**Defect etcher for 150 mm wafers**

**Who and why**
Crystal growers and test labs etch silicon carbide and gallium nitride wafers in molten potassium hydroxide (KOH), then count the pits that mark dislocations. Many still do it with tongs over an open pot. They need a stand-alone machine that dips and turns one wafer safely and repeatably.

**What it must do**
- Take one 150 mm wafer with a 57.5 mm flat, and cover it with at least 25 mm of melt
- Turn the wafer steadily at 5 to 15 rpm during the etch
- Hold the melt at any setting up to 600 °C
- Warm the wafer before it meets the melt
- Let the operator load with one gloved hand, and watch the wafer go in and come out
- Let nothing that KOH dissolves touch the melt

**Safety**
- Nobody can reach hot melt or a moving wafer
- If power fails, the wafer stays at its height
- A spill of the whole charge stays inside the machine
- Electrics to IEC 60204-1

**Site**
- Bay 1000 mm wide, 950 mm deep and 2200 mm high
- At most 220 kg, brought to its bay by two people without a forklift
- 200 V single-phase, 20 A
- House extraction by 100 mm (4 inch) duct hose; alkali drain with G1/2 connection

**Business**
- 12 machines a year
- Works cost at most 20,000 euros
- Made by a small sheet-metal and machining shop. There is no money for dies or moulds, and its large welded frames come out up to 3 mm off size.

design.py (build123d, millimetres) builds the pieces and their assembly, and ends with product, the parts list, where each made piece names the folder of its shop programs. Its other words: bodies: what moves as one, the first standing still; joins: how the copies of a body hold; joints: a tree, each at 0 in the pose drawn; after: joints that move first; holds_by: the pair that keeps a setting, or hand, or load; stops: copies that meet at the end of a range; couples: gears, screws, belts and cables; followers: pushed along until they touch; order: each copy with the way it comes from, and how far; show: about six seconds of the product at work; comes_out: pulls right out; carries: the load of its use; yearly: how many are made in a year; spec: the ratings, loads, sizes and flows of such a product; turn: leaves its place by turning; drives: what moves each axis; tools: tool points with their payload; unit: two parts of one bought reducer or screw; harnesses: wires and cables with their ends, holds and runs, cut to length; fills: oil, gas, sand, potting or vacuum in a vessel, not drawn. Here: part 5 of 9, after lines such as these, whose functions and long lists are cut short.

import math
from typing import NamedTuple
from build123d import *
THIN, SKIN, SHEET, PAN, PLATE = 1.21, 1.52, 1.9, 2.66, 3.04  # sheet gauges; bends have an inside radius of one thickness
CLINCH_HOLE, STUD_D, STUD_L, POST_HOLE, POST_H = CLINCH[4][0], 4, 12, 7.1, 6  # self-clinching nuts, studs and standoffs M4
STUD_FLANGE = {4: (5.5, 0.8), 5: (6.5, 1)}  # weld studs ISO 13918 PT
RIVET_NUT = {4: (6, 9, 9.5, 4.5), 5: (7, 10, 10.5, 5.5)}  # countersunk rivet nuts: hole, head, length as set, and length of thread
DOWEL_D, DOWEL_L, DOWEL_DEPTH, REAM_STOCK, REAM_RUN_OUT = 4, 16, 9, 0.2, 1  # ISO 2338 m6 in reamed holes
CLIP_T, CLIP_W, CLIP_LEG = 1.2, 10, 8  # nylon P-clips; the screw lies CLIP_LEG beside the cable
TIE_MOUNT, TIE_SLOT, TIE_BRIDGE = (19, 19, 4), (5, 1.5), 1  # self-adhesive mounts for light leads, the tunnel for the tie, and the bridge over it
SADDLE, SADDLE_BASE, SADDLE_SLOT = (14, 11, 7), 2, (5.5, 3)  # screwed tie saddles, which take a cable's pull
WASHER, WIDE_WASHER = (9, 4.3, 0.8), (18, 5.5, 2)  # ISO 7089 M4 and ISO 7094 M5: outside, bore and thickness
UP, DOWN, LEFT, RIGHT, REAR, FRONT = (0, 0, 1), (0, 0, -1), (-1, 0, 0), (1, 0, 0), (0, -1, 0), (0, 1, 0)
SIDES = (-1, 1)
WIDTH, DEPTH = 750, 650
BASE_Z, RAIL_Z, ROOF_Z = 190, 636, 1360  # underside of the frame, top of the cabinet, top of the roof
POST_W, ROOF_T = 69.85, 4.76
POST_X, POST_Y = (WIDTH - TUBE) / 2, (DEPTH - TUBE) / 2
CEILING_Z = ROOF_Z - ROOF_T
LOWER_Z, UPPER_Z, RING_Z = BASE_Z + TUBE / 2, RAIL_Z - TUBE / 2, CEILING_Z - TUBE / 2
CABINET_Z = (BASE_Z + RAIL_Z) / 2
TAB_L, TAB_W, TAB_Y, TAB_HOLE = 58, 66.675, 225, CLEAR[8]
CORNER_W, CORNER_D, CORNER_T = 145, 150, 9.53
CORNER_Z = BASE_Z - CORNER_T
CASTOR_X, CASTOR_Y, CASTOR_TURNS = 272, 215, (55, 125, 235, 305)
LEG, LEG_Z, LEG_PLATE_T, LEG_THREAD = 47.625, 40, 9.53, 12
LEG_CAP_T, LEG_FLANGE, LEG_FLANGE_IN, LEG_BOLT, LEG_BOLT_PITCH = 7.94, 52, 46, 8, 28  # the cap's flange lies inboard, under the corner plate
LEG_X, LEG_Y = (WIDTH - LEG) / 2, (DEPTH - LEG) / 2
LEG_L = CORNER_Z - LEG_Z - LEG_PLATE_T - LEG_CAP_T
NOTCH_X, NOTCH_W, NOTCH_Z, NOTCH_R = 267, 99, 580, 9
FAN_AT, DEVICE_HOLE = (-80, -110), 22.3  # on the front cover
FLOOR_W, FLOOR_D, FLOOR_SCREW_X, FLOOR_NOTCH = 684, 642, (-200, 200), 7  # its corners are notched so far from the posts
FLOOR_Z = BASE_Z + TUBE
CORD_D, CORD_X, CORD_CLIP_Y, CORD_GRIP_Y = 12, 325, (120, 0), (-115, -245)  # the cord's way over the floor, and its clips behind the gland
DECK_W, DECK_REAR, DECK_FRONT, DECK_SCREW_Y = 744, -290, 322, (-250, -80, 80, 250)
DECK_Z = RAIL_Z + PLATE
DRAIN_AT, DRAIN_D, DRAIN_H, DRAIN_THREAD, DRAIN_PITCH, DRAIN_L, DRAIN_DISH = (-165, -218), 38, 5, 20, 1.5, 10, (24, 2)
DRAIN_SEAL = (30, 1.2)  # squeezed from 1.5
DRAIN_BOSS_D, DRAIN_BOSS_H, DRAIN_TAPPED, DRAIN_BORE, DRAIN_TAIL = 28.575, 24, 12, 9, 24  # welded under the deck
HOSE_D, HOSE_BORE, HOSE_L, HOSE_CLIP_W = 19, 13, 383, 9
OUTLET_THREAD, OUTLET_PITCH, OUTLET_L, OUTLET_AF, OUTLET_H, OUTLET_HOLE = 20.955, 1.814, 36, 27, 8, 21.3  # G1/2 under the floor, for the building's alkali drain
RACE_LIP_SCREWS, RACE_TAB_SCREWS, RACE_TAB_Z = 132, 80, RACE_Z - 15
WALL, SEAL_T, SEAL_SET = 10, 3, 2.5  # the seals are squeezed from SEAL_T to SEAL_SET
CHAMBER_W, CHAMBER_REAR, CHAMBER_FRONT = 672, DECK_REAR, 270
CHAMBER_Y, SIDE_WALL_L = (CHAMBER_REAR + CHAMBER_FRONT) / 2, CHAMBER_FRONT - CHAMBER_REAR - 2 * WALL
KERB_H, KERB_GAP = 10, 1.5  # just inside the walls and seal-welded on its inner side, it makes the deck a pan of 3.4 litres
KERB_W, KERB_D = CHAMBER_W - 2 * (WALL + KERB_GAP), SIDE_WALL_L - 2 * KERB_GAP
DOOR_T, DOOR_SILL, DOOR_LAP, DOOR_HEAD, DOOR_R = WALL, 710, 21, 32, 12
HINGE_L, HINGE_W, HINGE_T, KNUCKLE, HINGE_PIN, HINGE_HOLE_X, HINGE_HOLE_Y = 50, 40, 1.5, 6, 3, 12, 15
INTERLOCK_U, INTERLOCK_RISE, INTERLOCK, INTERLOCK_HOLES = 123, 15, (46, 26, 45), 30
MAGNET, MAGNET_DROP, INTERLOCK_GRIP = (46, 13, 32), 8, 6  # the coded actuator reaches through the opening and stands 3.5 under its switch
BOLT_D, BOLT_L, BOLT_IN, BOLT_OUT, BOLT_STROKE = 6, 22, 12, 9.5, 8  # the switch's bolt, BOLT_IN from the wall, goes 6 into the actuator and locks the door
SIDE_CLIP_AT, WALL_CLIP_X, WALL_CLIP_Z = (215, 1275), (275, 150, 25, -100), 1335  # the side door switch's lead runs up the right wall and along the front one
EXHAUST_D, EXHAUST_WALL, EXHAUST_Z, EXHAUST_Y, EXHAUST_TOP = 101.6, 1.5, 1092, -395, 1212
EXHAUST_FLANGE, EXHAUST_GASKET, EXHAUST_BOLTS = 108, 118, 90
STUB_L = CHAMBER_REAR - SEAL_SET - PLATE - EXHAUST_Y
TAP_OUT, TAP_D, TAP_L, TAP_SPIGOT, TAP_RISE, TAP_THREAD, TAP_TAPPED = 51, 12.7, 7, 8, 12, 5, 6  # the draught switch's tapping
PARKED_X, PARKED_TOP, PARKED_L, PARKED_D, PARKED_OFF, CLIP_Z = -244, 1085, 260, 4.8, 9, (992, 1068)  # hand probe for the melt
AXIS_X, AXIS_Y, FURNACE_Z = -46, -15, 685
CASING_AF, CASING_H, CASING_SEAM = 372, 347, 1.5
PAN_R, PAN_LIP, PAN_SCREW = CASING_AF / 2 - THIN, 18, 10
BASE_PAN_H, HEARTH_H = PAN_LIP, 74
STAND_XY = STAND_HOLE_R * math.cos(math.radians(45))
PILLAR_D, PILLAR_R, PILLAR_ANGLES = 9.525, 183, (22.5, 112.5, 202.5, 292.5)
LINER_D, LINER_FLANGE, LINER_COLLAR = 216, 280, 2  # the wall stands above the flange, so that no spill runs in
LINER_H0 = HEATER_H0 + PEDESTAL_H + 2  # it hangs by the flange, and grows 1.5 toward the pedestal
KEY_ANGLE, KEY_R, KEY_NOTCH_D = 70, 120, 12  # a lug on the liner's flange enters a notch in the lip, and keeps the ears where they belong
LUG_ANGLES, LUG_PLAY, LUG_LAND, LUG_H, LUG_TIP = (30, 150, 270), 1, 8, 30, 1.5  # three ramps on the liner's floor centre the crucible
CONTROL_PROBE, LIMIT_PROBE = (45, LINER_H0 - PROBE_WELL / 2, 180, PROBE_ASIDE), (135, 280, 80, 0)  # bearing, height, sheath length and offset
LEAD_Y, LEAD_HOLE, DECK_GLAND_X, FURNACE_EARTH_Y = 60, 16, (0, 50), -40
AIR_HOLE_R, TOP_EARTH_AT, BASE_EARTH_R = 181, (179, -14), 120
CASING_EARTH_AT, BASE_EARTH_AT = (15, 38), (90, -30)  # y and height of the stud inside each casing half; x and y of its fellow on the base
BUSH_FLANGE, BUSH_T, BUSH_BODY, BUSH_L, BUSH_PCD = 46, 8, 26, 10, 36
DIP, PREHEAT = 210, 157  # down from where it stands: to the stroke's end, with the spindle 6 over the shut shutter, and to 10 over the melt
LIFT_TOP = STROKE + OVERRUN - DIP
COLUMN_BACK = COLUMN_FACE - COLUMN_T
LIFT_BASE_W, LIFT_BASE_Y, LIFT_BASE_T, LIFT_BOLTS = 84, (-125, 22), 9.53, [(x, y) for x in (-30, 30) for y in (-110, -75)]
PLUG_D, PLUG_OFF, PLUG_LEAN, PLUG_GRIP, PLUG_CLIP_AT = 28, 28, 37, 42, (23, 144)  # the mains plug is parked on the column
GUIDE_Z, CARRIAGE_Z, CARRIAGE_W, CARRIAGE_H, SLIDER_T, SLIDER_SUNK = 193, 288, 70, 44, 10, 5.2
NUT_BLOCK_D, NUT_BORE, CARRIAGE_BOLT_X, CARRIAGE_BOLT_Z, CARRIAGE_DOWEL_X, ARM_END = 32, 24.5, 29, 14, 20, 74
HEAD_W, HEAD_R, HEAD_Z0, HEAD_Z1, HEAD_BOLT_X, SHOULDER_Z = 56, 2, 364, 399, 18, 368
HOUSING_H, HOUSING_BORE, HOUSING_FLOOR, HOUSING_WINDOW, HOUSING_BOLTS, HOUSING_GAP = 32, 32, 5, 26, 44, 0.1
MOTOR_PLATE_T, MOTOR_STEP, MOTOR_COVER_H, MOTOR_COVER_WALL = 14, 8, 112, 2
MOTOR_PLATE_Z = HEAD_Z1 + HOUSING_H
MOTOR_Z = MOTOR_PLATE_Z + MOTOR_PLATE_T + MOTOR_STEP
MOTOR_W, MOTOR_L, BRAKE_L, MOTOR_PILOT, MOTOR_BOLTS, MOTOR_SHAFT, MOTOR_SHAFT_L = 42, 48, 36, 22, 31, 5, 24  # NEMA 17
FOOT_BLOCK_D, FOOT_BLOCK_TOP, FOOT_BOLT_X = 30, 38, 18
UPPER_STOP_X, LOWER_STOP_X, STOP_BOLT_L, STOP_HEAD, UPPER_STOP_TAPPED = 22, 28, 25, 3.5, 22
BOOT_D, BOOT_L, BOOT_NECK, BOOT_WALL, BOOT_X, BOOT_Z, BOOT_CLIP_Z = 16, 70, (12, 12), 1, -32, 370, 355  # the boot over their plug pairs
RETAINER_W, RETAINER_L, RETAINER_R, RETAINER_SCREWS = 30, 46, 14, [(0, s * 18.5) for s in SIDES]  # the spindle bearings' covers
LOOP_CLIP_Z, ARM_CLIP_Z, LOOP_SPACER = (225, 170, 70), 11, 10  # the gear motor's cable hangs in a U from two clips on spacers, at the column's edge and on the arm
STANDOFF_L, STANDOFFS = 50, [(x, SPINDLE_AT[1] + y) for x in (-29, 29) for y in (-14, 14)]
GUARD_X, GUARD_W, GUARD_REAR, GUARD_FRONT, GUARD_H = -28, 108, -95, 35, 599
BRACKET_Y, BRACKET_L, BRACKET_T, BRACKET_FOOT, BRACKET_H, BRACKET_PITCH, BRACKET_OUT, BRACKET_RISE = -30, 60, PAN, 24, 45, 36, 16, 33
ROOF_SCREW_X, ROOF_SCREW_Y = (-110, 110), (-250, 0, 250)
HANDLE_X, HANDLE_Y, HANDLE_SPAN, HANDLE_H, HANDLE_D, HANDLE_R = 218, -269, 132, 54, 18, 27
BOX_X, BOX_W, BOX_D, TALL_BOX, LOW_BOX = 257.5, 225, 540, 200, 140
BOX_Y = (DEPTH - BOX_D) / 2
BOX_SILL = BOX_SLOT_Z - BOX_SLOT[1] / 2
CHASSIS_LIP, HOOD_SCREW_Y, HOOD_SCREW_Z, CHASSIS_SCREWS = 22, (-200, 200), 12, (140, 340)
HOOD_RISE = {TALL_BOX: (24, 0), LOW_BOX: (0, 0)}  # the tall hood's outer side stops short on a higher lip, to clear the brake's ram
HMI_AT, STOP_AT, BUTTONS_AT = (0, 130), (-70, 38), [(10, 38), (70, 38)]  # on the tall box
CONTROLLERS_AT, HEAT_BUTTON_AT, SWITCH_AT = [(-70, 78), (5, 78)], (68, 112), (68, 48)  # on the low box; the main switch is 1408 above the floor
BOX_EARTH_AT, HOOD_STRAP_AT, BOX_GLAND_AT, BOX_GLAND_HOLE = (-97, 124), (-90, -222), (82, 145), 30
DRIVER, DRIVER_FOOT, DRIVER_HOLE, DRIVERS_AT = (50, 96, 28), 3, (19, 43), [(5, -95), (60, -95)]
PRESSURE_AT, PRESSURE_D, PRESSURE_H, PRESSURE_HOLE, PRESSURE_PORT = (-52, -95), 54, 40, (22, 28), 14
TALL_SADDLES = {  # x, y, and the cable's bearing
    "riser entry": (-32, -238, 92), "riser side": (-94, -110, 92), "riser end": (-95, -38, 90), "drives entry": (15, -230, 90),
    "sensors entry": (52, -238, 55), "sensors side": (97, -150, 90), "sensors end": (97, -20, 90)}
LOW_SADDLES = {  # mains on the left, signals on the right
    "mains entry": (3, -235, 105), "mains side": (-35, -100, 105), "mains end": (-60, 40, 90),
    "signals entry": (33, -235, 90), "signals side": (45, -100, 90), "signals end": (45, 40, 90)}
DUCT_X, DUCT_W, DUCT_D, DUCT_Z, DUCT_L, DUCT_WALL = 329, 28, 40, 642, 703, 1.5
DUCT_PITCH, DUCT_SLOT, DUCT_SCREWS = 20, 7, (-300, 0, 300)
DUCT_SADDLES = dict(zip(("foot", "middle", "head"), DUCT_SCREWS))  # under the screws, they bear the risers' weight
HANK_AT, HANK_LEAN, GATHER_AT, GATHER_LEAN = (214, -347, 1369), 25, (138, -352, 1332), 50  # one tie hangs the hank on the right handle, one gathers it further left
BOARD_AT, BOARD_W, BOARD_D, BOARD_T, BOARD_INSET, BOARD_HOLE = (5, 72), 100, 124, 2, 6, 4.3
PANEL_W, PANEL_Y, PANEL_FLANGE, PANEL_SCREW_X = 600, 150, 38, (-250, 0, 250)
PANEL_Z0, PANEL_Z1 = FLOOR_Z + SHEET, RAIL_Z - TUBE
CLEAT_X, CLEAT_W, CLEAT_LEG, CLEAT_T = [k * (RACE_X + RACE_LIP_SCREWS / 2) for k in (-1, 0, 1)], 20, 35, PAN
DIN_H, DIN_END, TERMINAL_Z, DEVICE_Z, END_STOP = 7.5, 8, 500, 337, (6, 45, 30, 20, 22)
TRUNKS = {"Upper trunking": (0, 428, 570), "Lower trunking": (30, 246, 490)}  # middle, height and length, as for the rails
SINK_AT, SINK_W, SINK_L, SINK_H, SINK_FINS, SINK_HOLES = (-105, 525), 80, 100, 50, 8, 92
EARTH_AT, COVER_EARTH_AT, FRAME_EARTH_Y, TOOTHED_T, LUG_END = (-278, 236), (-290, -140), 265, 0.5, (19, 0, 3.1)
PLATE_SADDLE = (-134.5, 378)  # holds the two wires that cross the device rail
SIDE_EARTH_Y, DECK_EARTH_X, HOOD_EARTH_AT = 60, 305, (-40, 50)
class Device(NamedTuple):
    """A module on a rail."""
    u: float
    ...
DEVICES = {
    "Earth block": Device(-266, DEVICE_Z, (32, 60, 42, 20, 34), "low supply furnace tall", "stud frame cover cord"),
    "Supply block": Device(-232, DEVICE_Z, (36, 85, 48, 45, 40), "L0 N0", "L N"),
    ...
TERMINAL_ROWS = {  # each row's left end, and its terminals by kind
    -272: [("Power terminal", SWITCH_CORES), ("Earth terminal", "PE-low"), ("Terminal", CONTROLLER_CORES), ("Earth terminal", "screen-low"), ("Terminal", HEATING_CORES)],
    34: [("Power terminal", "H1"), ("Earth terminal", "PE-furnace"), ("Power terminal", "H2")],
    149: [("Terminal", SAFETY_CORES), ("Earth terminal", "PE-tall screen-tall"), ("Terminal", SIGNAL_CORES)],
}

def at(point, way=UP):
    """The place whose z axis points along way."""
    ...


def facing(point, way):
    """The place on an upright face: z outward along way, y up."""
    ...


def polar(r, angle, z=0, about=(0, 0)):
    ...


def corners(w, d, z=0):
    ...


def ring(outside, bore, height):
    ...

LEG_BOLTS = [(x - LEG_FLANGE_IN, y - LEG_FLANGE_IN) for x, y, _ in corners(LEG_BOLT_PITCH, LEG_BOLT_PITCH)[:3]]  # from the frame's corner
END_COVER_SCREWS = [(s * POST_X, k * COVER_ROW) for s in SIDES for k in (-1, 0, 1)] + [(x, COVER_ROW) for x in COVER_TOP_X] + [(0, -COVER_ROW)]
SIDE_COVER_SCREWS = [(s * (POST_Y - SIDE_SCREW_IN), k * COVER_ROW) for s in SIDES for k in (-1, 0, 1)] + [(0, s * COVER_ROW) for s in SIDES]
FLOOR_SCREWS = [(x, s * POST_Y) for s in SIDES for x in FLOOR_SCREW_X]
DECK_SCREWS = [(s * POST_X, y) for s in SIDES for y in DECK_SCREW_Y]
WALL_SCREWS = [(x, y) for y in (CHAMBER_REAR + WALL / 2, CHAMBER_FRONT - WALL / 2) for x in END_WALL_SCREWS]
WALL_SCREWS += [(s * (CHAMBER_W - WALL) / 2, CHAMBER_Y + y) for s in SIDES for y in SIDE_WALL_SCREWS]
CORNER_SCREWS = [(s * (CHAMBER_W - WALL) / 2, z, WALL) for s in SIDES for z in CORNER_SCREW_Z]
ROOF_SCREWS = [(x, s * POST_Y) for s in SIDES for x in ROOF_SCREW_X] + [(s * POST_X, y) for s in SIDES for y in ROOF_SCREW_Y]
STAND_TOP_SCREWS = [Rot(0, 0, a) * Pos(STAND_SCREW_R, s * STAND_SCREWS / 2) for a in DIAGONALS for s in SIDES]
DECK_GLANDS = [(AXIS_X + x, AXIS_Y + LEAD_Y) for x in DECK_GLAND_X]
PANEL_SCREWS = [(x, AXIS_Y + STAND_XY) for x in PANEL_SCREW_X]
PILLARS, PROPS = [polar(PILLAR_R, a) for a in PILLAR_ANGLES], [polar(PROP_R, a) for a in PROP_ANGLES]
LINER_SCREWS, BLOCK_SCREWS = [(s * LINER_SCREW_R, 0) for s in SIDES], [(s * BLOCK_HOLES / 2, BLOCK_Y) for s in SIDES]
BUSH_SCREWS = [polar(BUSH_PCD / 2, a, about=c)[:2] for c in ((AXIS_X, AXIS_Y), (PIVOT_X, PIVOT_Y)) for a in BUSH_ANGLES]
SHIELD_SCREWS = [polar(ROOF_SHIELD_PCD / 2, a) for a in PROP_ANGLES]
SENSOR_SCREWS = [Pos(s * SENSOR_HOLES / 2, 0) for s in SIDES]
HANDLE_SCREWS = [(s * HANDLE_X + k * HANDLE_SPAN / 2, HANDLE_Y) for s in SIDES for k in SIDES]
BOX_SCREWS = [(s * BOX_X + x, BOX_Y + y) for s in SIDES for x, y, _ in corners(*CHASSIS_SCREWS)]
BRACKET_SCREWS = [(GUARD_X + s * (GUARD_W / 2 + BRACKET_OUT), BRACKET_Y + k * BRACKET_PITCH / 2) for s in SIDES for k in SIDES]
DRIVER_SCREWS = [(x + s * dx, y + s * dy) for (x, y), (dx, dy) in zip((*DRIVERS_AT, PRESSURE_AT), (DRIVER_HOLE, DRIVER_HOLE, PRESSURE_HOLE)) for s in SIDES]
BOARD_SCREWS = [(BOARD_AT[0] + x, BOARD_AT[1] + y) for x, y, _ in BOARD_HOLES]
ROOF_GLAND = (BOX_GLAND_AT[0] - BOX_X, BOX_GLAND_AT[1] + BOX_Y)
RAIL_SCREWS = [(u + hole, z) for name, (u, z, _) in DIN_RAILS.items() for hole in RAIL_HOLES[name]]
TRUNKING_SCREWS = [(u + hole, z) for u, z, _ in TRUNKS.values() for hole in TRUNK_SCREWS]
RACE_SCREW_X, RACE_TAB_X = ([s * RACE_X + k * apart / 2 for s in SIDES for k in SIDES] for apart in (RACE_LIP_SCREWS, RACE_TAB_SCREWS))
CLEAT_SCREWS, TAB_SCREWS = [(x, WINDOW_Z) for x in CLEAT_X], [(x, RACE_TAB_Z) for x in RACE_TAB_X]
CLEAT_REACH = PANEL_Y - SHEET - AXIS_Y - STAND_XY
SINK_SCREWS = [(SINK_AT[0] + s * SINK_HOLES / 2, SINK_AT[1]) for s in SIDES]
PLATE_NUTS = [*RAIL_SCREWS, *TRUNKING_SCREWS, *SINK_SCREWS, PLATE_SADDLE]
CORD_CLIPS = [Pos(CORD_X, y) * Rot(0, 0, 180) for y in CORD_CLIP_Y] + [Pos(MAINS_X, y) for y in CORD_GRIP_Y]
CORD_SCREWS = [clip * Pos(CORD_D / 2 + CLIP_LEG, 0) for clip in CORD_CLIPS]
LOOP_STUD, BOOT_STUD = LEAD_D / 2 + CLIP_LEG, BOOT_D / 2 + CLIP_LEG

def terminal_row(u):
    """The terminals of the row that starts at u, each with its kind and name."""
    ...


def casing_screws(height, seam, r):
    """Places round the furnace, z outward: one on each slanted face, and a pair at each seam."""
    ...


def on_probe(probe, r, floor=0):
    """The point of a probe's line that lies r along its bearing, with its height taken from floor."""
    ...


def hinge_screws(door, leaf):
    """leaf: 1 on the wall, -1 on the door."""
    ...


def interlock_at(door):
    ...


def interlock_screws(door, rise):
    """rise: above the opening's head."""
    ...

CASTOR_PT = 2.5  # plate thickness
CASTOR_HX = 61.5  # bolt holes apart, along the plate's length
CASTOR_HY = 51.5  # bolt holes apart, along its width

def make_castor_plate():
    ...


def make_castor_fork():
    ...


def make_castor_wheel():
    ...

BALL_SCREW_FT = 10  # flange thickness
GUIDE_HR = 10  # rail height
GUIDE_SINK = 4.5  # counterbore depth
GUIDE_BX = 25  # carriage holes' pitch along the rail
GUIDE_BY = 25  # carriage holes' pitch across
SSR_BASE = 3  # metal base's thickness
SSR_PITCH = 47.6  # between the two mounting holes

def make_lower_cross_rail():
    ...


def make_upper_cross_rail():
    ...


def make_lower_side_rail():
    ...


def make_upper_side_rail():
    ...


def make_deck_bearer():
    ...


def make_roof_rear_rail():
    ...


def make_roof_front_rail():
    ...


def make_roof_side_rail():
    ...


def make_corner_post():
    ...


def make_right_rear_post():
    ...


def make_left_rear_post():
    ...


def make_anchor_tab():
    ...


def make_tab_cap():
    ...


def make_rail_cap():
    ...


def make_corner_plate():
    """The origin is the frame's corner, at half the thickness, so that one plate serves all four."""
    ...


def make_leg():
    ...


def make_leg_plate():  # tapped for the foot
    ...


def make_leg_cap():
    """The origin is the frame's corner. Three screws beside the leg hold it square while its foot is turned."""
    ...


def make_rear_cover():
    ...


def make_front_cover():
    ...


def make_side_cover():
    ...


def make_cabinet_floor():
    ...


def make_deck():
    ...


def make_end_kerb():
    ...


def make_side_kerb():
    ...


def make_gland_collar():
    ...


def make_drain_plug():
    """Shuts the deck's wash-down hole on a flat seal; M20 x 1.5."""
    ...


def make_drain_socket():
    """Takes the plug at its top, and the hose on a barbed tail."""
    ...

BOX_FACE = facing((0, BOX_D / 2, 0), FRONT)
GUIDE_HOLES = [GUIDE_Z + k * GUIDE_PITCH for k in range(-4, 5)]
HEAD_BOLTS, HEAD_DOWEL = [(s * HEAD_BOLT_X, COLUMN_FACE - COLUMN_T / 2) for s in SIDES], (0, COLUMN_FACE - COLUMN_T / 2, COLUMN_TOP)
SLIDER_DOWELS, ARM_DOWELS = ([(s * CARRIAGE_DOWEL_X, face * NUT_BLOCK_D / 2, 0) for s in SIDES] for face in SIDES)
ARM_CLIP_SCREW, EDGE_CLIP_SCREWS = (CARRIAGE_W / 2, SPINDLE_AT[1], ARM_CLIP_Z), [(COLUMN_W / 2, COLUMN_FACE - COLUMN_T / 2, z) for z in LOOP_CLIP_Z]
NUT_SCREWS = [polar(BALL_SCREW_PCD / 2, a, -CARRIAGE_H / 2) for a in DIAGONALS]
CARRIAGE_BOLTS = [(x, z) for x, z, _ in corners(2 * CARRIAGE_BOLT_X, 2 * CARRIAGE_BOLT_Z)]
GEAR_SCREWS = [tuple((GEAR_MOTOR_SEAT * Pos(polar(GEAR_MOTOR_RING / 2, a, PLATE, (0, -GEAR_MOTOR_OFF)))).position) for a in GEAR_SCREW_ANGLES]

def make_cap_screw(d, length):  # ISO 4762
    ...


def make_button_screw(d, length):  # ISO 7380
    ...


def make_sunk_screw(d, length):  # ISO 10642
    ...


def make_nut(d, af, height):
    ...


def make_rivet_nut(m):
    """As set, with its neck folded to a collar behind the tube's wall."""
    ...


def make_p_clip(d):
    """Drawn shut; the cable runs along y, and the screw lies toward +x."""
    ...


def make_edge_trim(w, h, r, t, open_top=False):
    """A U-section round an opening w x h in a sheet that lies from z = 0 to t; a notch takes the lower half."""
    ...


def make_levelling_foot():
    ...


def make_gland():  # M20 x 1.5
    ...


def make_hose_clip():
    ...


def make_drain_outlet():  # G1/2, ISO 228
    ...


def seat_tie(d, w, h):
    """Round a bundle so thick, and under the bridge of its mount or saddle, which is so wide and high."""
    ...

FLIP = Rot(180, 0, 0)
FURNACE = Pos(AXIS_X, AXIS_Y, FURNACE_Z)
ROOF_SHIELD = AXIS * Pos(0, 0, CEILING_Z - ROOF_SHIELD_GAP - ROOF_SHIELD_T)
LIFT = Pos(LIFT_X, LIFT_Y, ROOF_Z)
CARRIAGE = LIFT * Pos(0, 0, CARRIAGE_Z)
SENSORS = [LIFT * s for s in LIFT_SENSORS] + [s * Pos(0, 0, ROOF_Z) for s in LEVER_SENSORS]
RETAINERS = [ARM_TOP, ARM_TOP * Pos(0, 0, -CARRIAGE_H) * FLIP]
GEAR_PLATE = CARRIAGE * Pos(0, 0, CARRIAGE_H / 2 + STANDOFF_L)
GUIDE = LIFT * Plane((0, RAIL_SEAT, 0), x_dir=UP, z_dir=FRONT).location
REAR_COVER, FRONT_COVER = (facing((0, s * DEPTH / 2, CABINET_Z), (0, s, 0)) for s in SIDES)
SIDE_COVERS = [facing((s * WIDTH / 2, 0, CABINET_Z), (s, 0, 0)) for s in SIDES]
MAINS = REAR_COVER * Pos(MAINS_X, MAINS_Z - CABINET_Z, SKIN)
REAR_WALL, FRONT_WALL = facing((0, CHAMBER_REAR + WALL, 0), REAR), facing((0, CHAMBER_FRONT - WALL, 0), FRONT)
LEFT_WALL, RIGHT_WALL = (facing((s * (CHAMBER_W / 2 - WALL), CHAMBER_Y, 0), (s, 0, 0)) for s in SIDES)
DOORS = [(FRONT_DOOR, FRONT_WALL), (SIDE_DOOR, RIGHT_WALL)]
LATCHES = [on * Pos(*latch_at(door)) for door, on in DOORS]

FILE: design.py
LOCKS = [on * Pos(*interlock_at(door)) * FLIP for door, on in DOORS]
BOLTS = [lock * at((0, INTERLOCK[1] / 2 + BOLT_OUT, BOLT_IN), REAR) for lock in LOCKS]
CLIPS = [FRONT_WALL * Pos(-PARKED_X, z) * Rot(0, 180, 0) for z in CLIP_Z]
PARKED_Y = CHAMBER_FRONT - WALL - PARKED_OFF
EXHAUST = REAR_WALL * Pos(0, EXHAUST_Z, WALL)
TAP = Pos(0, EXHAUST_Y + STUB_L - TAP_OUT, EXHAUST_Z - EXHAUST_D / 2) * FLIP
TALL, SHORT = (Pos(s * BOX_X, BOX_Y, ROOF_Z) for s in SIDES)
SLOT_TRIM = facing((0, THIN - BOX_D / 2, BOX_SILL + 0.5), REAR) * Rot(0, 0, 180)
HOOD_SCREWS = [[box * at((s * BOX_W / 2, y, HOOD_SCREW_Z + rise), (s, 0, 0)) for s, rise in zip(SIDES, HOOD_RISE[height]) for y in HOOD_SCREW_Y]
               for box, height in ((TALL, TALL_BOX), (SHORT, LOW_BOX))]
BUTTONS = [TALL * BOX_FACE * Pos(*p) for p in BUTTONS_AT] + [SHORT * BOX_FACE * Pos(*HEAT_BUTTON_AT)]
BUTTON_NAMES = ("start button", "reset button", "heat button")
CONTROLLERS = [SHORT * BOX_FACE * Pos(*p) for p in CONTROLLERS_AT]
ESTOP, HMI = (TALL * BOX_FACE * Pos(*p) for p in (STOP_AT, HMI_AT))
DUCTS = [facing((s * DUCT_X, -DEPTH / 2, DUCT_Z + DUCT_L / 2), REAR) for s in SIDES]
PANEL = facing((0, PANEL_Y, 0), FRONT)
CLEATS = [Pos(x, PANEL_Y - SHEET, PANEL_Z1) for x in CLEAT_X]
SINK = PANEL * Pos(*SINK_AT)
SSR = SINK * Pos(0, 0, SINK_H) * Rot(0, 0, 180)
ON_RAIL = {name: PANEL * Pos(device.u, device.z, DIN_H) for name, device in DEVICES.items()}
TERMINALS = [terminal for u in TERMINAL_ROWS for terminal in terminal_row(u)]
RAIL_ROWS = [[device for _, _, device in terminal_row(u)] for u in TERMINAL_ROWS] + [list(DEVICES.values())]
END_STOPS = [Device(end.u + s * (end.size[0] + END_STOP[0]) / 2, end.z, END_STOP) for row in RAIL_ROWS for s, end in zip(SIDES, (row[0], row[-1]))]
TRUNK = {name: PANEL * Pos(u, z) * Rot(0, 0, 90) for name, (u, z, _) in TRUNKS.items()}
SWITCH_HANDLE, FAN = SHORT * BOX_FACE * Pos(*SWITCH_AT), FRONT_COVER * Pos(*FAN_AT, SKIN)
BOARD, PRESSURE = (TALL * Pos(*p, POST_H) for p in (BOARD_AT, PRESSURE_AT))
DRIVERS = [TALL * Pos(*p, POST_H) for p in DRIVERS_AT]
GLANDS = [(MAINS, SKIN), *((Pos(*p, DECK_Z), PLATE) for p in DECK_GLANDS), (Pos(*ROOF_GLAND, CEILING_Z) * FLIP, ROOF_T)]
DRAIN, OUTLET = Pos(*DRAIN_AT, RAIL_Z), Pos(*DRAIN_AT, PANEL_Z0)
BRACKETS = [Pos(GUARD_X + s * GUARD_W / 2, BRACKET_Y, ROOF_Z) * Rot(0, 0, 90 - 90 * s) for s in SIDES]
LEGS = [Pos(p) for p in corners(2 * LEG_X, 2 * LEG_Y)]
LEG_CAPS = [Pos(p) * Rot(0, 0, a) for p, a in zip(corners(WIDTH, DEPTH, CORNER_Z - LEG_CAP_T), (180, 270, 90, 0))]
CASTORS = [Pos(p) for p in corners(2 * CASTOR_X, 2 * CASTOR_Y, CORNER_Z)]
FORKS = [c * Rot(0, 0, a) for c, a in zip(CASTORS, CASTOR_TURNS)]
PROBES = [FURNACE * facing(on_probe(probe, CASING_AF / 2), polar(1, probe[0])) for probe in (CONTROL_PROBE, LIMIT_PROBE)]
CENTRING_LUGS = [FURNACE * Rot(0, 0, a) * facing((LINER_D / 2 - SKIN, -SHEET / 2, LINER_H0 + SHEET), FRONT) for a in LUG_ANGLES]
CENTRING_LUGS += [FURNACE * Rot(0, 0, KEY_ANGLE) * facing((KEY_R, -SHEET / 2, CASING_H + SHEET), FRONT)]
STRAP_CORNER = FURNACE * Rot(0, 0, PILLAR_ANGLES[2] + 45)  # the casing's corner in which the top's earth strap runs down, through an air hole of the hearth
EARTH_STUDS = {  # the piece that each is welded on, and its place, with the lug along x
    "frame": ("Lower side rail-2", Pos(POST_X, FRAME_EARTH_Y, FLOOR_Z) * Rot(0, 0, -90)),
    "furnace": ("Furnace base-1", FURNACE * Pos(0, FURNACE_EARTH_Y, BASE_PAN_H) * Rot(0, 0, 90)),
    "furnace top": ("Furnace top-1", STRAP_CORNER * Pos(*TOP_EARTH_AT, CASING_H - PAN) * Rot(0, 0, 90) * FLIP),
    "for furnace top": ("Furnace base-1", STRAP_CORNER * Pos(BASE_EARTH_R, 0, BASE_PAN_H)),
    "front cover": ("Front cover-1", FRONT_COVER * Pos(*COVER_EARTH_AT) * FLIP),
    "tall box": ("Tall chassis-1", TALL * Pos(*BOX_EARTH_AT, SHEET) * Rot(0, 0, -90)),
    "low box": ("Low chassis-1", SHORT * Pos(*BOX_EARTH_AT, SHEET) * Rot(0, 0, -90)),
    "low hood": ("Low hood-1", SHORT * facing((HOOD_EARTH_AT[0], THIN - BOX_D / 2, HOOD_EARTH_AT[1]), FRONT) * Rot(0, 0, 90)),
    "for low hood": ("Low chassis-1", SHORT * Pos(*HOOD_STRAP_AT, SHEET) * Rot(0, 0, 90)),
    "rear cover": ("Rear cover-1", REAR_COVER * Pos(*COVER_EARTH_AT) * Rot(0, 0, 90) * FLIP),
    "for rear cover": ("Lower side rail-1", Pos(-POST_X, -FRAME_EARTH_Y, FLOOR_Z) * Rot(0, 0, 90)),
    "left cover": ("Side cover-1", SIDE_COVERS[0] * Pos(SIDE_EARTH_Y, COVER_EARTH_AT[1]) * Rot(0, 180, 0)),
    "for left cover": ("Lower side rail-1", Pos(-POST_X, -SIDE_EARTH_Y, FLOOR_Z) * Rot(0, 0, 90)),
    "right cover": ("Side cover-2", SIDE_COVERS[1] * Pos(SIDE_EARTH_Y, COVER_EARTH_AT[1]) * Rot(0, 180, 0)),
    "for right cover": ("Lower side rail-2", Pos(POST_X, SIDE_EARTH_Y, FLOOR_Z) * Rot(0, 0, -90)),
    "deck": ("Deck-1", Pos(DECK_EARTH_X, 0, RAIL_Z) * Rot(0, 0, 90) * FLIP),
    "for deck": ("Upper side rail-2", Pos(POST_X, SIDE_EARTH_Y, PANEL_Z1) * Rot(0, 180, 0)),
    **{f"{side} casing": (f"{side.title()} casing-1", FURNACE * Plane((s * PAN_R, *CASING_EARTH_AT), x_dir=FRONT, z_dir=(-s, 0, 0)).location) for s, side in zip(SIDES, ("left", "right"))},
    **{f"for {side} casing": ("Furnace base-1", FURNACE * Pos(s * BASE_EARTH_AT[0], BASE_EARTH_AT[1], BASE_PAN_H) * Rot(0, 0, 90)) for s, side in zip(SIDES, ("left", "right"))},
}
EARTHS = {**{name: stud * Pos(0, 0, STUD_FLANGE[STUD_D][1]) for name, (_, stud) in EARTH_STUDS.items()}, "plate": PANEL * Pos(*EARTH_AT) * Rot(0, 0, 90)}
LUGS = {name: place * Pos(0, 0, TOOTHED_T) for name, place in EARTHS.items()}
STOP_BOLTS = [CARRIAGE * Pos(UPPER_STOP_X, 0, CARRIAGE_H / 2 + LIFT_TOP + STOP_HEAD) * FLIP, CARRIAGE * Pos(LOWER_STOP_X, 0, -CARRIAGE_H / 2 - DIP - STOP_HEAD)]
PLUG_CLIP = LIFT * facing((PLUG_CLIP_AT[0], COLUMN_BACK, PLUG_CLIP_AT[1]), REAR) * Rot(0, 0, -PLUG_LEAN)
PLUG = PLUG_CLIP * at((0, -PLUG_GRIP, PLUG_OFF), FRONT)
LOOP_SEATS = [CARRIAGE * Plane(ARM_CLIP_SCREW, x_dir=REAR, z_dir=RIGHT).location, LIFT * Plane(EDGE_CLIP_SCREWS[0], x_dir=REAR, z_dir=RIGHT).location]
LOOP_CLIPS = [place * Pos(-LOOP_STUD, 0, LOOP_SPACER) for place in LOOP_SEATS]
EDGE_CLIPS = [LIFT * Plane(p, x_dir=FRONT, z_dir=RIGHT).location * Pos(-LOOP_STUD, 0) for p in EDGE_CLIP_SCREWS[1:]]
BOOT_CLIP, BOOT = LIFT * facing((BOOT_X, COLUMN_BACK, BOOT_CLIP_Z), REAR), LIFT * Pos(BOOT_X, COLUMN_BACK - CLIP_T - BOOT_D / 2, BOOT_Z)
SADDLES = {
    **{name: box * Pos(x, y, POST_H) * Rot(0, 0, bearing - 90) for box, saddles in ((TALL, TALL_SADDLES), (SHORT, LOW_SADDLES)) for name, (x, y, bearing) in saddles.items()},
    "over rail": PANEL * Pos(*PLATE_SADDLE),
    **{f"{side} duct {end}": duct * Pos(0, y, DUCT_WALL) for side, duct in zip(("left", "right"), DUCTS) for end, y in DUCT_SADDLES.items()}}
BOX_SADDLES = len(TALL_SADDLES) + len(LOW_SADDLES)
TIE_MOUNTS = {name: (copy, face * Pos(x, y) * Rot(0, 0, bearing - 90)) for copy, face, mounts in (  # on each face: x, y, and the lead's bearing
    ("Lift column-1", LIFT * facing((0, COLUMN_BACK, 0), REAR), {"column top": (0, 362, 270), "column middle": (0, 232, 270), "column foot": (15, 92, 282)}),
    ("Roof-1", Pos(0, 0, ROOF_Z), {
        "drives corner": (4, -226, 240), "drives right": (-68, -250, 180), "drives left": (-132, -250, 180),
        "beside bush": (98, 100, 270), "before guard": (66, 25, 270), "beside guard": (66, -90, 270), "behind guard": (18, -128, 270),
        "sensors corner": (24, -176, 260), "sensors right": (-45, -208, 185), "sensors left": (-128, -228, 185)}),
    ("Deck bearer-2", Pos(0, AXIS_Y + STAND_XY, PANEL_Z1) * FLIP, {"under bearer": (138, 0, 0)}),
    ("Cabinet floor-1", Pos(0, 0, PANEL_Z0), {"fan lead": (-170, 250, 130)}),
    ("Tall chassis-1", TALL * Pos(0, 0, SHEET), {"touch lead": (10, 195, 90), "tube": (-14, -222, 100)}),
) for name, (x, y, bearing) in mounts.items()}
TIE_SEATS = {  # copy, place, and the bridge's width and height
    **{name: (f"Wire saddle-{k}", place, SADDLE[0], SADDLE[2]) for k, (name, place) in enumerate(SADDLES.items(), 1)},
    **{name: (f"Tie mount-{k}", place, TIE_MOUNT[0] / 2, TIE_MOUNT[2]) for k, (name, (_, place)) in enumerate(TIE_MOUNTS.items(), 1)}}
WHITE_TIES = {  # those in plain sight, on column and roof and in the ducts: the bundle's thickness, and their seats
    "Drive lead tie": (10, [name for name in TIE_MOUNTS if name.startswith(("column", "drives"))]),
    "Sensor lead tie": (7, [name for name in TIE_MOUNTS if name.startswith("sensors") or name.endswith("guard")]),
    **{f"{side.title()} riser tie": (d, [f"{side} duct {end}" for end in DUCT_SADDLES]) for side, d in (("left", 17.5), ("right", 20))}}
HANK_TIE = Pos(HANK_AT) * Rot(HANK_LEAN, 0, 0) * Plane.YZ.location
GATHER_TIE = Pos(GATHER_AT) * Rot(0, -GATHER_LEAN, 0) * Plane.YZ.location * Rot(0, 0, 90)
HANK_BAR = tuple((HANK_TIE.inverse() * Pos(HANK_AT[0], HANDLE_Y, ROOF_Z + HANDLE_H - HANDLE_D / 2)).position)[:2]
WALL_CLIPS = [RIGHT_WALL * Pos(*SIDE_CLIP_AT) * FLIP] + [Plane((x, CHAMBER_FRONT - WALL, WALL_CLIP_Z), x_dir=DOWN, z_dir=REAR).location for x in WALL_CLIP_X]
LEAD_CLIPS = LOOP_CLIPS + EDGE_CLIPS + WALL_CLIPS

CLINCH_NUTS = {
    "Cabinet floor-1": [Pos(*p, FLOOR_Z) * FLIP for p in PANEL_SCREWS] + [Pos(0, 0, FLOOR_Z) * screw * FLIP for screw in CORD_SCREWS],
    "Control plate-1": [PANEL * Pos(*p, -SHEET) * FLIP for p in PLATE_NUTS],
    **{name: [b * at((-SHEET, s * BRACKET_PITCH / 2, BRACKET_RISE), LEFT) for s in SIDES] for name, b in zip(("Guard side-1", "Lift guard-1"), BRACKETS)},
    **{name: [screw * Pos(0, 0, -THIN - SHEET) * FLIP for screw in places] for name, places in zip(("Tall chassis-1", "Low chassis-1"), HOOD_SCREWS)},
    **{f"Cable tray-{k + 1}": [at((x, PANEL_Y - SHEET - SKIN, RACE_TAB_Z), REAR) for x in RACE_TAB_X[2 * k:2 * k + 2]] for k in range(2)},
    **{f"Plate cleat-{k}": [at((x, PANEL_Y - SHEET - CLEAT_T, z), REAR)] for k, (x, z) in enumerate(CLEAT_SCREWS, 1)},
    **{name: [FURNACE * p * FLIP for p in casing_screws(h, True, PAN_R - PAN) + [Pos(x, y, h - PAN) for x, y in in_top]]
       for name, h, in_top in (("Furnace base-1", BASE_PAN_H, BLOCK_SCREWS), ("Hearth-1", HEARTH_H, []), ("Furnace top-1", CASING_H, LINER_SCREWS))},
}
DOWELS = [place * Pos(0, 0, -DOWEL_L / 2) for place in (LIFT * Pos(HEAD_DOWEL), *(CARRIAGE * at(p, FRONT) for p in SLIDER_DOWELS + ARM_DOWELS))]

# ---- Screws: standard, thread, length, and where the heads bear
CAP, BUTTON, SUNK = "ISO4762", "ISO7380", "ISO10642"
SCREWS = {
    "Castor screw": (CAP, 8, 12, [c * Pos(p) * FLIP for c in CASTORS for p in corners(CASTOR_HX, CASTOR_HY, -CASTOR_PT)]),
    "Leg screw": (CAP, LEG_BOLT, 16, [cap * Pos(*p) * FLIP for cap in LEG_CAPS for p in LEG_BOLTS]),
    "Cover screw": (BUTTON, 5, 12, [c * Pos(*p, SKIN) for c in (REAR_COVER, FRONT_COVER) for p in END_COVER_SCREWS] + [c * Pos(*p, SKIN) for c in SIDE_COVERS for p in SIDE_COVER_SCREWS]),
    "Floor screw": (BUTTON, 5, 12, [Pos(*p, FLOOR_Z + SHEET) for p in FLOOR_SCREWS]),
    "Deck screw": (BUTTON, 5, 16, [Pos(*p, DECK_Z + WIDE_WASHER[2]) for p in DECK_SCREWS]),
    "Furnace leg screw": (BUTTON, 5, 12, [FURNACE * p * Pos(0, 0, BASE_PAN_H) for p in STAND_TOP_SCREWS]),
    "Base screw": (BUTTON, 5, 10, [FURNACE * Pos(x, y, BASE_PAN_H - PAN) * FLIP for x, y, _ in PROPS]),
    "Hearth screw": (SUNK, 4, 10, [FURNACE * Pos(x, y, HEARTH_H) for x, y, _ in PROPS]),
    "Pillar screw": (BUTTON, 5, 10, [FURNACE * Pos(x, y, HEARTH_H - PAN) * FLIP for x, y, _ in PILLARS]),
    "Furnace top screw": (SUNK, 4, 10, [FURNACE * Pos(x, y, CASING_H) for x, y, _ in PILLARS]),
    "Casing screw": (BUTTON, 4, 6, [FURNACE * p for h, seam in ((BASE_PAN_H, True), (HEARTH_H, False), (CASING_H, True)) for p in casing_screws(h, seam, CASING_AF / 2)]),
    "Heater terminal screw": (CAP, 4, 14, [FURNACE * Pos(*p, BASE_PAN_H + 8) for p in BLOCK_SCREWS]),
    "Liner screw": (BUTTON, 4, 8, [FURNACE * Pos(*p, CASING_H + SHEET + washer) for p, washer in zip(LINER_SCREWS, (0, TOOTHED_T))]),
    "Loop clip screw": (BUTTON, 4, 20, [clip * Pos(LOOP_STUD, 0, 2 * CLIP_T) for clip in LOOP_CLIPS]),
    "Edge clip screw": (BUTTON, 4, 10, [clip * Pos(LOOP_STUD, 0, 2 * CLIP_T) for clip in EDGE_CLIPS]),
    "Boot clip screw": (BUTTON, 4, 8, [BOOT_CLIP * Pos(BOOT_STUD, 0, 2 * CLIP_T)]),
    "Saddle screw": (BUTTON, 4, 6, [saddle * Pos(0, 0, SADDLE_BASE) for saddle in list(SADDLES.values())[:BOX_SADDLES + 1]]),
    "Wall clip screw": (BUTTON, 4, 12, [clip * Pos(LOOP_STUD, 0, 2 * CLIP_T) for clip in WALL_CLIPS]),
    "Cord clip screw": (BUTTON, 4, 8, [Pos(0, 0, PANEL_Z0 + 2 * CLIP_T) * screw for screw in CORD_SCREWS]),
    "Wall corner screw": (BUTTON, 4, 20, [on * Pos(x, y, z + WASHER[2]) for on in (REAR_WALL, FRONT_WALL) for x, y, z in CORNER_SCREWS]),
    "Wall foot screw": (CAP, 5, 20, [Pos(*p, RAIL_Z) * FLIP for p in WALL_SCREWS]),
    "Wall head screw": (SUNK, 5, 20, [Pos(*p, ROOF_Z) for p in WALL_SCREWS]),
    "Roof screw": (SUNK, 5, 16, [Pos(*p, ROOF_Z) for p in ROOF_SCREWS]),
    "Hinge wall screw": (BUTTON, 4, 20, [on * Pos(*p, WALL + DOOR_T + HINGE_T) for door, on in DOORS for p in hinge_screws(door, 1)]),
    "Hinge door screw": (BUTTON, 4, 10, [on * Pos(*p, WALL + DOOR_T + HINGE_T) for door, on in DOORS for p in hinge_screws(door, -1)]),
    "Latch screw": (BUTTON, 4, 8, [p * Pos(0, 0, -PLATE - 1) * FLIP for p in LATCHES]),
    "Door switch screw": (CAP, 4, 14, [on * Pos(*p, -INTERLOCK_GRIP) * FLIP for door, on in DOORS for p in interlock_screws(door, INTERLOCK_RISE)]),
    "Door magnet screw": (CAP, 4, 25, [on * Pos(*p, -INTERLOCK_GRIP) * FLIP for door, on in DOORS for p in interlock_screws(door, -MAGNET_DROP)]),
    "Probe clip screw": (BUTTON, 3, 10, [c * Pos(PARKED_OFF, 0, 2) for c in CLIPS]),
    "Plug clip screw": (BUTTON, 3, 10, [PLUG_CLIP * Pos(0, 0, 4)]),
    "Exhaust screw": (BUTTON, 5, 16, [EXHAUST * Pos(p) for p in corners(EXHAUST_BOLTS, EXHAUST_BOLTS, SEAL_SET + PLATE)]),
    "Handle screw": (CAP, 6, 16, [Pos(*p, CEILING_Z) * FLIP for p in HANDLE_SCREWS]),
    "Shield screw": (BUTTON, 4, 20, [ROOF_SHIELD * Pos(p) * FLIP for p in SHIELD_SCREWS]),
    "Bush screw": (BUTTON, 4, 12, [Pos(*p, ROOF_Z + BUSH_T) for p in BUSH_SCREWS]),
    "Lift base screw": (CAP, 6, 20, [LIFT * Pos(*p, LIFT_BASE_T) for p in LIFT_BOLTS]),
    "Guide screw": (CAP, 3, 10, [GUIDE * Pos(z, 0, GUIDE_HR - GUIDE_SINK) for z in GUIDE_HOLES]),
    "Sensor screw": (CAP, 3, 14, [on * p * Pos(0, 0, 9.5) for on in SENSORS for p in SENSOR_SCREWS]),
    "Slider screw": (CAP, 3, 8, [CARRIAGE * at((x, -NUT_BLOCK_D / 2 - SLIDER_SUNK, z), FRONT) for x, z, _ in corners(GUIDE_BY, GUIDE_BX)]),
    "Ball nut screw": (CAP, 4, 18, [CARRIAGE * Pos(x, y, z - BALL_SCREW_FT) * FLIP for x, y, z in NUT_SCREWS]),
    "Nut block screw": (CAP, 4, 35, [CARRIAGE * at((x, NUT_BLOCK_D / 2 - 5, z), FRONT) for x, z in CARRIAGE_BOLTS]),
    "Foot block screw": (CAP, 5, 30, [LIFT * Pos(s * FOOT_BOLT_X, 0, FOOT_BLOCK_TOP - 6) for s in SIDES]),
    "Head block screw": (CAP, 5, 22, [LIFT * Pos(*p, HEAD_Z1 - 5.5) for p in HEAD_BOLTS]),
    "Housing screw": (CAP, 4, 55, [LIFT * Pos(p) for p in corners(HOUSING_BOLTS, HOUSING_BOLTS, MOTOR_PLATE_Z + MOTOR_PLATE_T)]),
    "Lift motor screw": (CAP, 3, 16, [LIFT * Pos(p) * FLIP for p in corners(MOTOR_BOLTS, MOTOR_BOLTS, MOTOR_PLATE_Z + 10)]),
    "Motor cover screw": (BUTTON, 3, 8, [LIFT * at((s * HEAD_W / 2, 0, MOTOR_Z - MOTOR_STEP / 2), (s, 0, 0)) for s in SIDES]),
    "Arm screw": (CAP, 5, 70, [CARRIAGE * at((s * CARRIAGE_BOLT_X, ARM_END, 0), FRONT) for s in SIDES]),
    "Bearing cover screw": (BUTTON, 3, 6, [cover * Pos(*p, SHEET) for cover in RETAINERS for p in RETAINER_SCREWS]),
    "Gear plate screw": (BUTTON, 4, 8, [GEAR_PLATE * Pos(*p, PLATE) for p in STANDOFFS]),
    "Gear motor screw": (BUTTON, 3, 5, [GEAR_PLATE * Pos(p) * FLIP for p in GEAR_SCREWS]),  # a longer one would reach the gears
    "Guard screw": (BUTTON, 4, 8, [b * at((BRACKET_T, s * BRACKET_PITCH / 2, BRACKET_RISE), RIGHT) for b in BRACKETS for s in SIDES]),
    "Bracket screw": (BUTTON, 4, 8, [Pos(*p, ROOF_Z + BRACKET_T) for p in BRACKET_SCREWS]),
    "Chassis screw": (BUTTON, 4, 6, [Pos(*p, ROOF_Z + SHEET) for p in BOX_SCREWS]),
    "Hood screw": (BUTTON, 4, 6, HOOD_SCREWS[0] + HOOD_SCREWS[1]),
    "Driver screw": (BUTTON, 4, 8, [TALL * Pos(*p, POST_H + DRIVER_FOOT) for p in DRIVER_SCREWS]),
    "Board screw": (BUTTON, 4, 6, [TALL * Pos(*p, POST_H + BOARD_T) for p in BOARD_SCREWS]),
    "Duct screw": (BUTTON, 4, 12, [d * Pos(0, y, DUCT_WALL + SADDLE_BASE) for d in DUCTS for y in DUCT_SCREWS]),
    "Plate foot screw": (BUTTON, 4, 6, [Pos(*p, PANEL_Z0 + SHEET) for p in PANEL_SCREWS]),
    "Plate head screw": (BUTTON, 4, 8, [at((x, PANEL_Y + WASHER[2], z), FRONT) for x, z in CLEAT_SCREWS]),
    "Cleat screw": (BUTTON, 5, 16, [cleat * Pos(0, -CLEAT_REACH, -CLEAT_T - WIDE_WASHER[2]) * FLIP for cleat in CLEATS]),
    "Mounting rail screw": (BUTTON, 4, 6, [PANEL * Pos(*p, 1) for p in RAIL_SCREWS]),
    "Trunking screw": (BUTTON, 4, 6, [PANEL * Pos(*p, DUCT_WALL) for p in TRUNKING_SCREWS]),
    "Heat sink screw": (BUTTON, 4, 8, [PANEL * Pos(*p, 3) for p in SINK_SCREWS]),
    "Relay screw": (CAP, 4, 10, [SINK * Pos(s * SSR_PITCH / 2, 0, SINK_H + SSR_BASE) for s in SIDES]),
    "Tray lip screw": (BUTTON, 5, 12, [Pos(x, AXIS_Y - STAND_XY, PANEL_Z1 - SKIN) * FLIP for x in RACE_SCREW_X]),
    "Tray tab screw": (BUTTON, 4, 8, [at((x, PANEL_Y + WASHER[2], z), FRONT) for x, z in TAB_SCREWS]),
}
FRAME_SCREWS = {  # those that go into rivet nuts: the thickness that they clamp, and the tube behind each
    "Cover screw": (SKIN, [tube for k, posts in ((1, (1, 2)), (2, (4, 3))) for tube in (*(f"Corner post-{j}" for j in posts for _ in range(3)), *[f"Upper cross rail-{k}"] * 3, f"Lower cross rail-{k}")]
                    + [tube for k, posts in ((1, (3, 1)), (2, (2, 4))) for tube in (*(f"Corner post-{j}" for j in posts for _ in range(3)), f"Lower side rail-{k}", f"Upper side rail-{k}")]),
    "Floor screw": (SHEET, [f"Lower cross rail-{k}" for k in (1, 2) for _ in FLOOR_SCREW_X]),
    "Deck screw": (PLATE + WIDE_WASHER[2], [f"Upper side rail-{k}" for k in (1, 2) for _ in DECK_SCREW_Y]),
    "Roof screw": (ROOF_T, [f"Roof {end} rail-1" for end in ("rear", "front") for _ in ROOF_SCREW_X] + [f"Roof side rail-{k}" for k in (1, 2) for _ in ROOF_SCREW_Y]),
    "Tray lip screw": (SKIN, ["Deck bearer-1"] * len(RACE_SCREW_X)),
    "Cleat screw": (CLEAT_T + WIDE_WASHER[2], ["Deck bearer-2"] * len(CLEAT_X)),
    "Duct screw": (DUCT_WALL + SADDLE_BASE, [f"{side} rear post-1" for side in ("Left", "Right") for _ in DUCT_SCREWS]),
}
RIVET_NUTS = {m: [(tube, head * Pos(0, 0, -t)) for name, (t, tubes) in FRAME_SCREWS.items() if SCREWS[name][1] == m for tube, head in zip(tubes, SCREWS[name][3])] for m in RIVET_NUT}
WASHERS = {"Washer": (WASHER, ("Wall corner screw", "Plate head screw", "Tray tab screw")), "Wide washer": (WIDE_WASHER, ("Deck screw", "Cleat screw"))}  # and the screws that have them


def copies(piece, places):
    return [place * piece for place in places]


def white_ties(name):
    d, seats = WHITE_TIES[name]
    return copies(seat_tie(d, *TIE_SEATS[seats[0]][2:]), [TIE_SEATS[on][1] for on in seats])


def screws(name):
    standard, d, length, places = SCREWS[name]
    return copies({CAP: make_cap_screw, BUTTON: make_button_screw, SUNK: make_sunk_screw}[standard](d, length), places)


def washers(name):
    size, under = WASHERS[name]
    return copies(ring(*size), [head * Pos(0, 0, -size[2]) for screw in under for head in SCREWS[screw][3]])


def on_rails(piece, devices):
    return copies(piece, [PANEL * Pos(device.u, device.z, DIN_H) for device in devices])


def terminals(kind):
    return [device for its_kind, _, device in TERMINALS if its_kind == kind]


if __name__ == "__main__":
    assembly = Compound(children=[
        *copies(make_corner_post(), [Pos(x, y, z) * Rot(180 * (y > 0), 180 * (x > 0), 0) for x, y, z in corners(2 * POST_X, 2 * POST_Y, CABINET_Z)]),  # Corner post
        *copies(make_lower_cross_rail(), [Rot(0, 0, a) * Pos(0, -POST_Y, LOWER_Z) for a in (0, 180)]),  # Lower cross rail
        *copies(make_upper_cross_rail(), [Rot(0, 0, a) * Pos(0, -POST_Y, UPPER_Z) for a in (0, 180)]),  # Upper cross rail
        *copies(make_lower_side_rail(), [Rot(0, 0, a) * Pos(0, -POST_X, LOWER_Z) for a in (-90, 90)]),  # Lower side rail
        *copies(make_upper_side_rail(), [Rot(0, 0, a) * Pos(0, -POST_X, UPPER_Z) for a in (-90, 90)]),  # Upper side rail
        *copies(make_deck_bearer(), [Pos(0, AXIS_Y + s * STAND_XY, UPPER_Z) for s in SIDES]),  # Deck bearer
        Pos((POST_W - WIDTH) / 2, -POST_Y, (RAIL_Z + CEILING_Z) / 2) * make_left_rear_post(),  # Left rear post-1
        Pos((WIDTH - POST_W) / 2, -POST_Y, (RAIL_Z + CEILING_Z) / 2) * make_right_rear_post(),  # Right rear post-1
        Pos(0, -POST_Y, RING_Z) * make_roof_rear_rail(),  # Roof rear rail-1
        Pos(0, POST_Y, RING_Z) * make_roof_front_rail(),  # Roof front rail-1
        *copies(make_roof_side_rail(), [Rot(0, 0, a) * Pos(0, -POST_X, RING_Z) for a in (-90, 90)]),  # Roof side rail
        *copies(make_anchor_tab(), [Pos(p) for p in corners(WIDTH + TAB_L, 2 * TAB_Y, LOWER_Z)]),  # Anchor tab
        *copies(make_tab_cap(), [facing(p, (p[0], 0, 0)) for p in corners(WIDTH + 2 * TAB_L, 2 * TAB_Y, LOWER_Z)]),  # Tab cap
        *copies(make_rail_cap(), [facing((s * (WIDTH / 2 - PLATE), POST_Y, RING_Z), (s, 0, 0)) for s in SIDES]),  # Rail cap
        *copies(make_corner_plate(), [Pos(x, y, z) * Rot(180 * (y < 0), 180 * (x < 0), 0) for x, y, z in corners(WIDTH, DEPTH, BASE_Z - CORNER_T / 2)]),  # Corner plate
        *copies(make_rivet_nut(5), [place for _, place in RIVET_NUTS[5]]),  # Rivet nut
        *copies(make_rivet_nut(4), [place for _, place in RIVET_NUTS[4]]),  # Duct rivet nut
        *copies(make_castor_plate(), CASTORS),  # Castor plate
        *copies(make_castor_fork(), FORKS),  # Castor fork
        *copies(make_castor_wheel(), FORKS),  # Castor wheel
        *copies(make_leg(), [p * Pos(0, 0, LEG_Z + LEG_PLATE_T + LEG_L / 2) for p in LEGS]),  # Leg
        *copies(make_leg_plate(), [p * Pos(0, 0, LEG_Z) for p in LEGS]),  # Leg plate
        *copies(make_leg_cap(), LEG_CAPS),  # Leg cap
        *copies(make_levelling_foot(), LEGS),  # Levelling foot
        *copies(make_nut(LEG_THREAD, 18, 6), [p * Pos(0, 0, LEG_Z) * FLIP for p in LEGS]),  # Foot lock nut
        Pos(0, 0, FLOOR_Z) * make_cabinet_floor(),  # Cabinet floor-1
        *copies(make_p_clip(CORD_D), [Pos(0, 0, PANEL_Z0) * clip for clip in CORD_CLIPS]),  # Cord clip
        REAR_COVER * make_rear_cover(),  # Rear cover-1

        *copies(make_edge_trim(NOTCH_W, 2 * (PANEL_Z1 - 1 - NOTCH_Z), NOTCH_R, SKIN, True), [REAR_COVER * Pos(s * NOTCH_X, PANEL_Z1 - 1 - CABINET_Z) for s in SIDES]),  # Notch trim
        FRONT_COVER * make_front_cover(),  # Front cover-1
        *copies(make_side_cover(), SIDE_COVERS),  # Side cover
        Pos(0, 0, RAIL_Z) * make_deck(),  # Deck-1
        *copies(make_end_kerb(), [facing((0, CHAMBER_Y + s * KERB_D / 2, DECK_Z + KERB_H / 2), (0, -s, 0)) for s in SIDES]),  # End kerb
        *copies(make_side_kerb(), [facing((s * KERB_W / 2, CHAMBER_Y, DECK_Z + KERB_H / 2), (-s, 0, 0)) for s in SIDES]),  # Side kerb
        *copies(make_gland_collar(), [Pos(*p, DECK_Z) for p in DECK_GLANDS]),  # Gland collar
        Pos(*DRAIN_AT, DECK_Z) * make_drain_plug(),  # Drain plug-1
        Pos(*DRAIN_AT, DECK_Z) * ring(DRAIN_SEAL[0], DRAIN_THREAD, 1.5),  # Drain seal-1
        DRAIN * make_drain_socket(),  # Drain socket-1
        DRAIN * Pos(0, 0, -DRAIN_BOSS_H - HOSE_L) * ring(HOSE_D, HOSE_BORE, HOSE_L),  # Drain hose-1
        *copies(make_hose_clip(), [DRAIN * Pos(0, 0, -DRAIN_BOSS_H - DRAIN_TAIL / 2), OUTLET * Pos(0, 0, OUTLET_H + DRAIN_TAIL / 2 - HOSE_CLIP_W / 2)]),  # Hose clip
        OUTLET * make_drain_outlet(),  # Drain outlet-1
        OUTLET * Pos(0, 0, -SHEET) * FLIP * make_nut(OUTLET_THREAD, OUTLET_AF, 6),  # Outlet nut-1
        *copies(make_gland(), [place for place, _ in GLANDS]),  # Cable gland
        *copies(make_nut(20, 24, 4), [place * Pos(0, 0, -t) * FLIP for place, t in GLANDS]),  # Gland nut
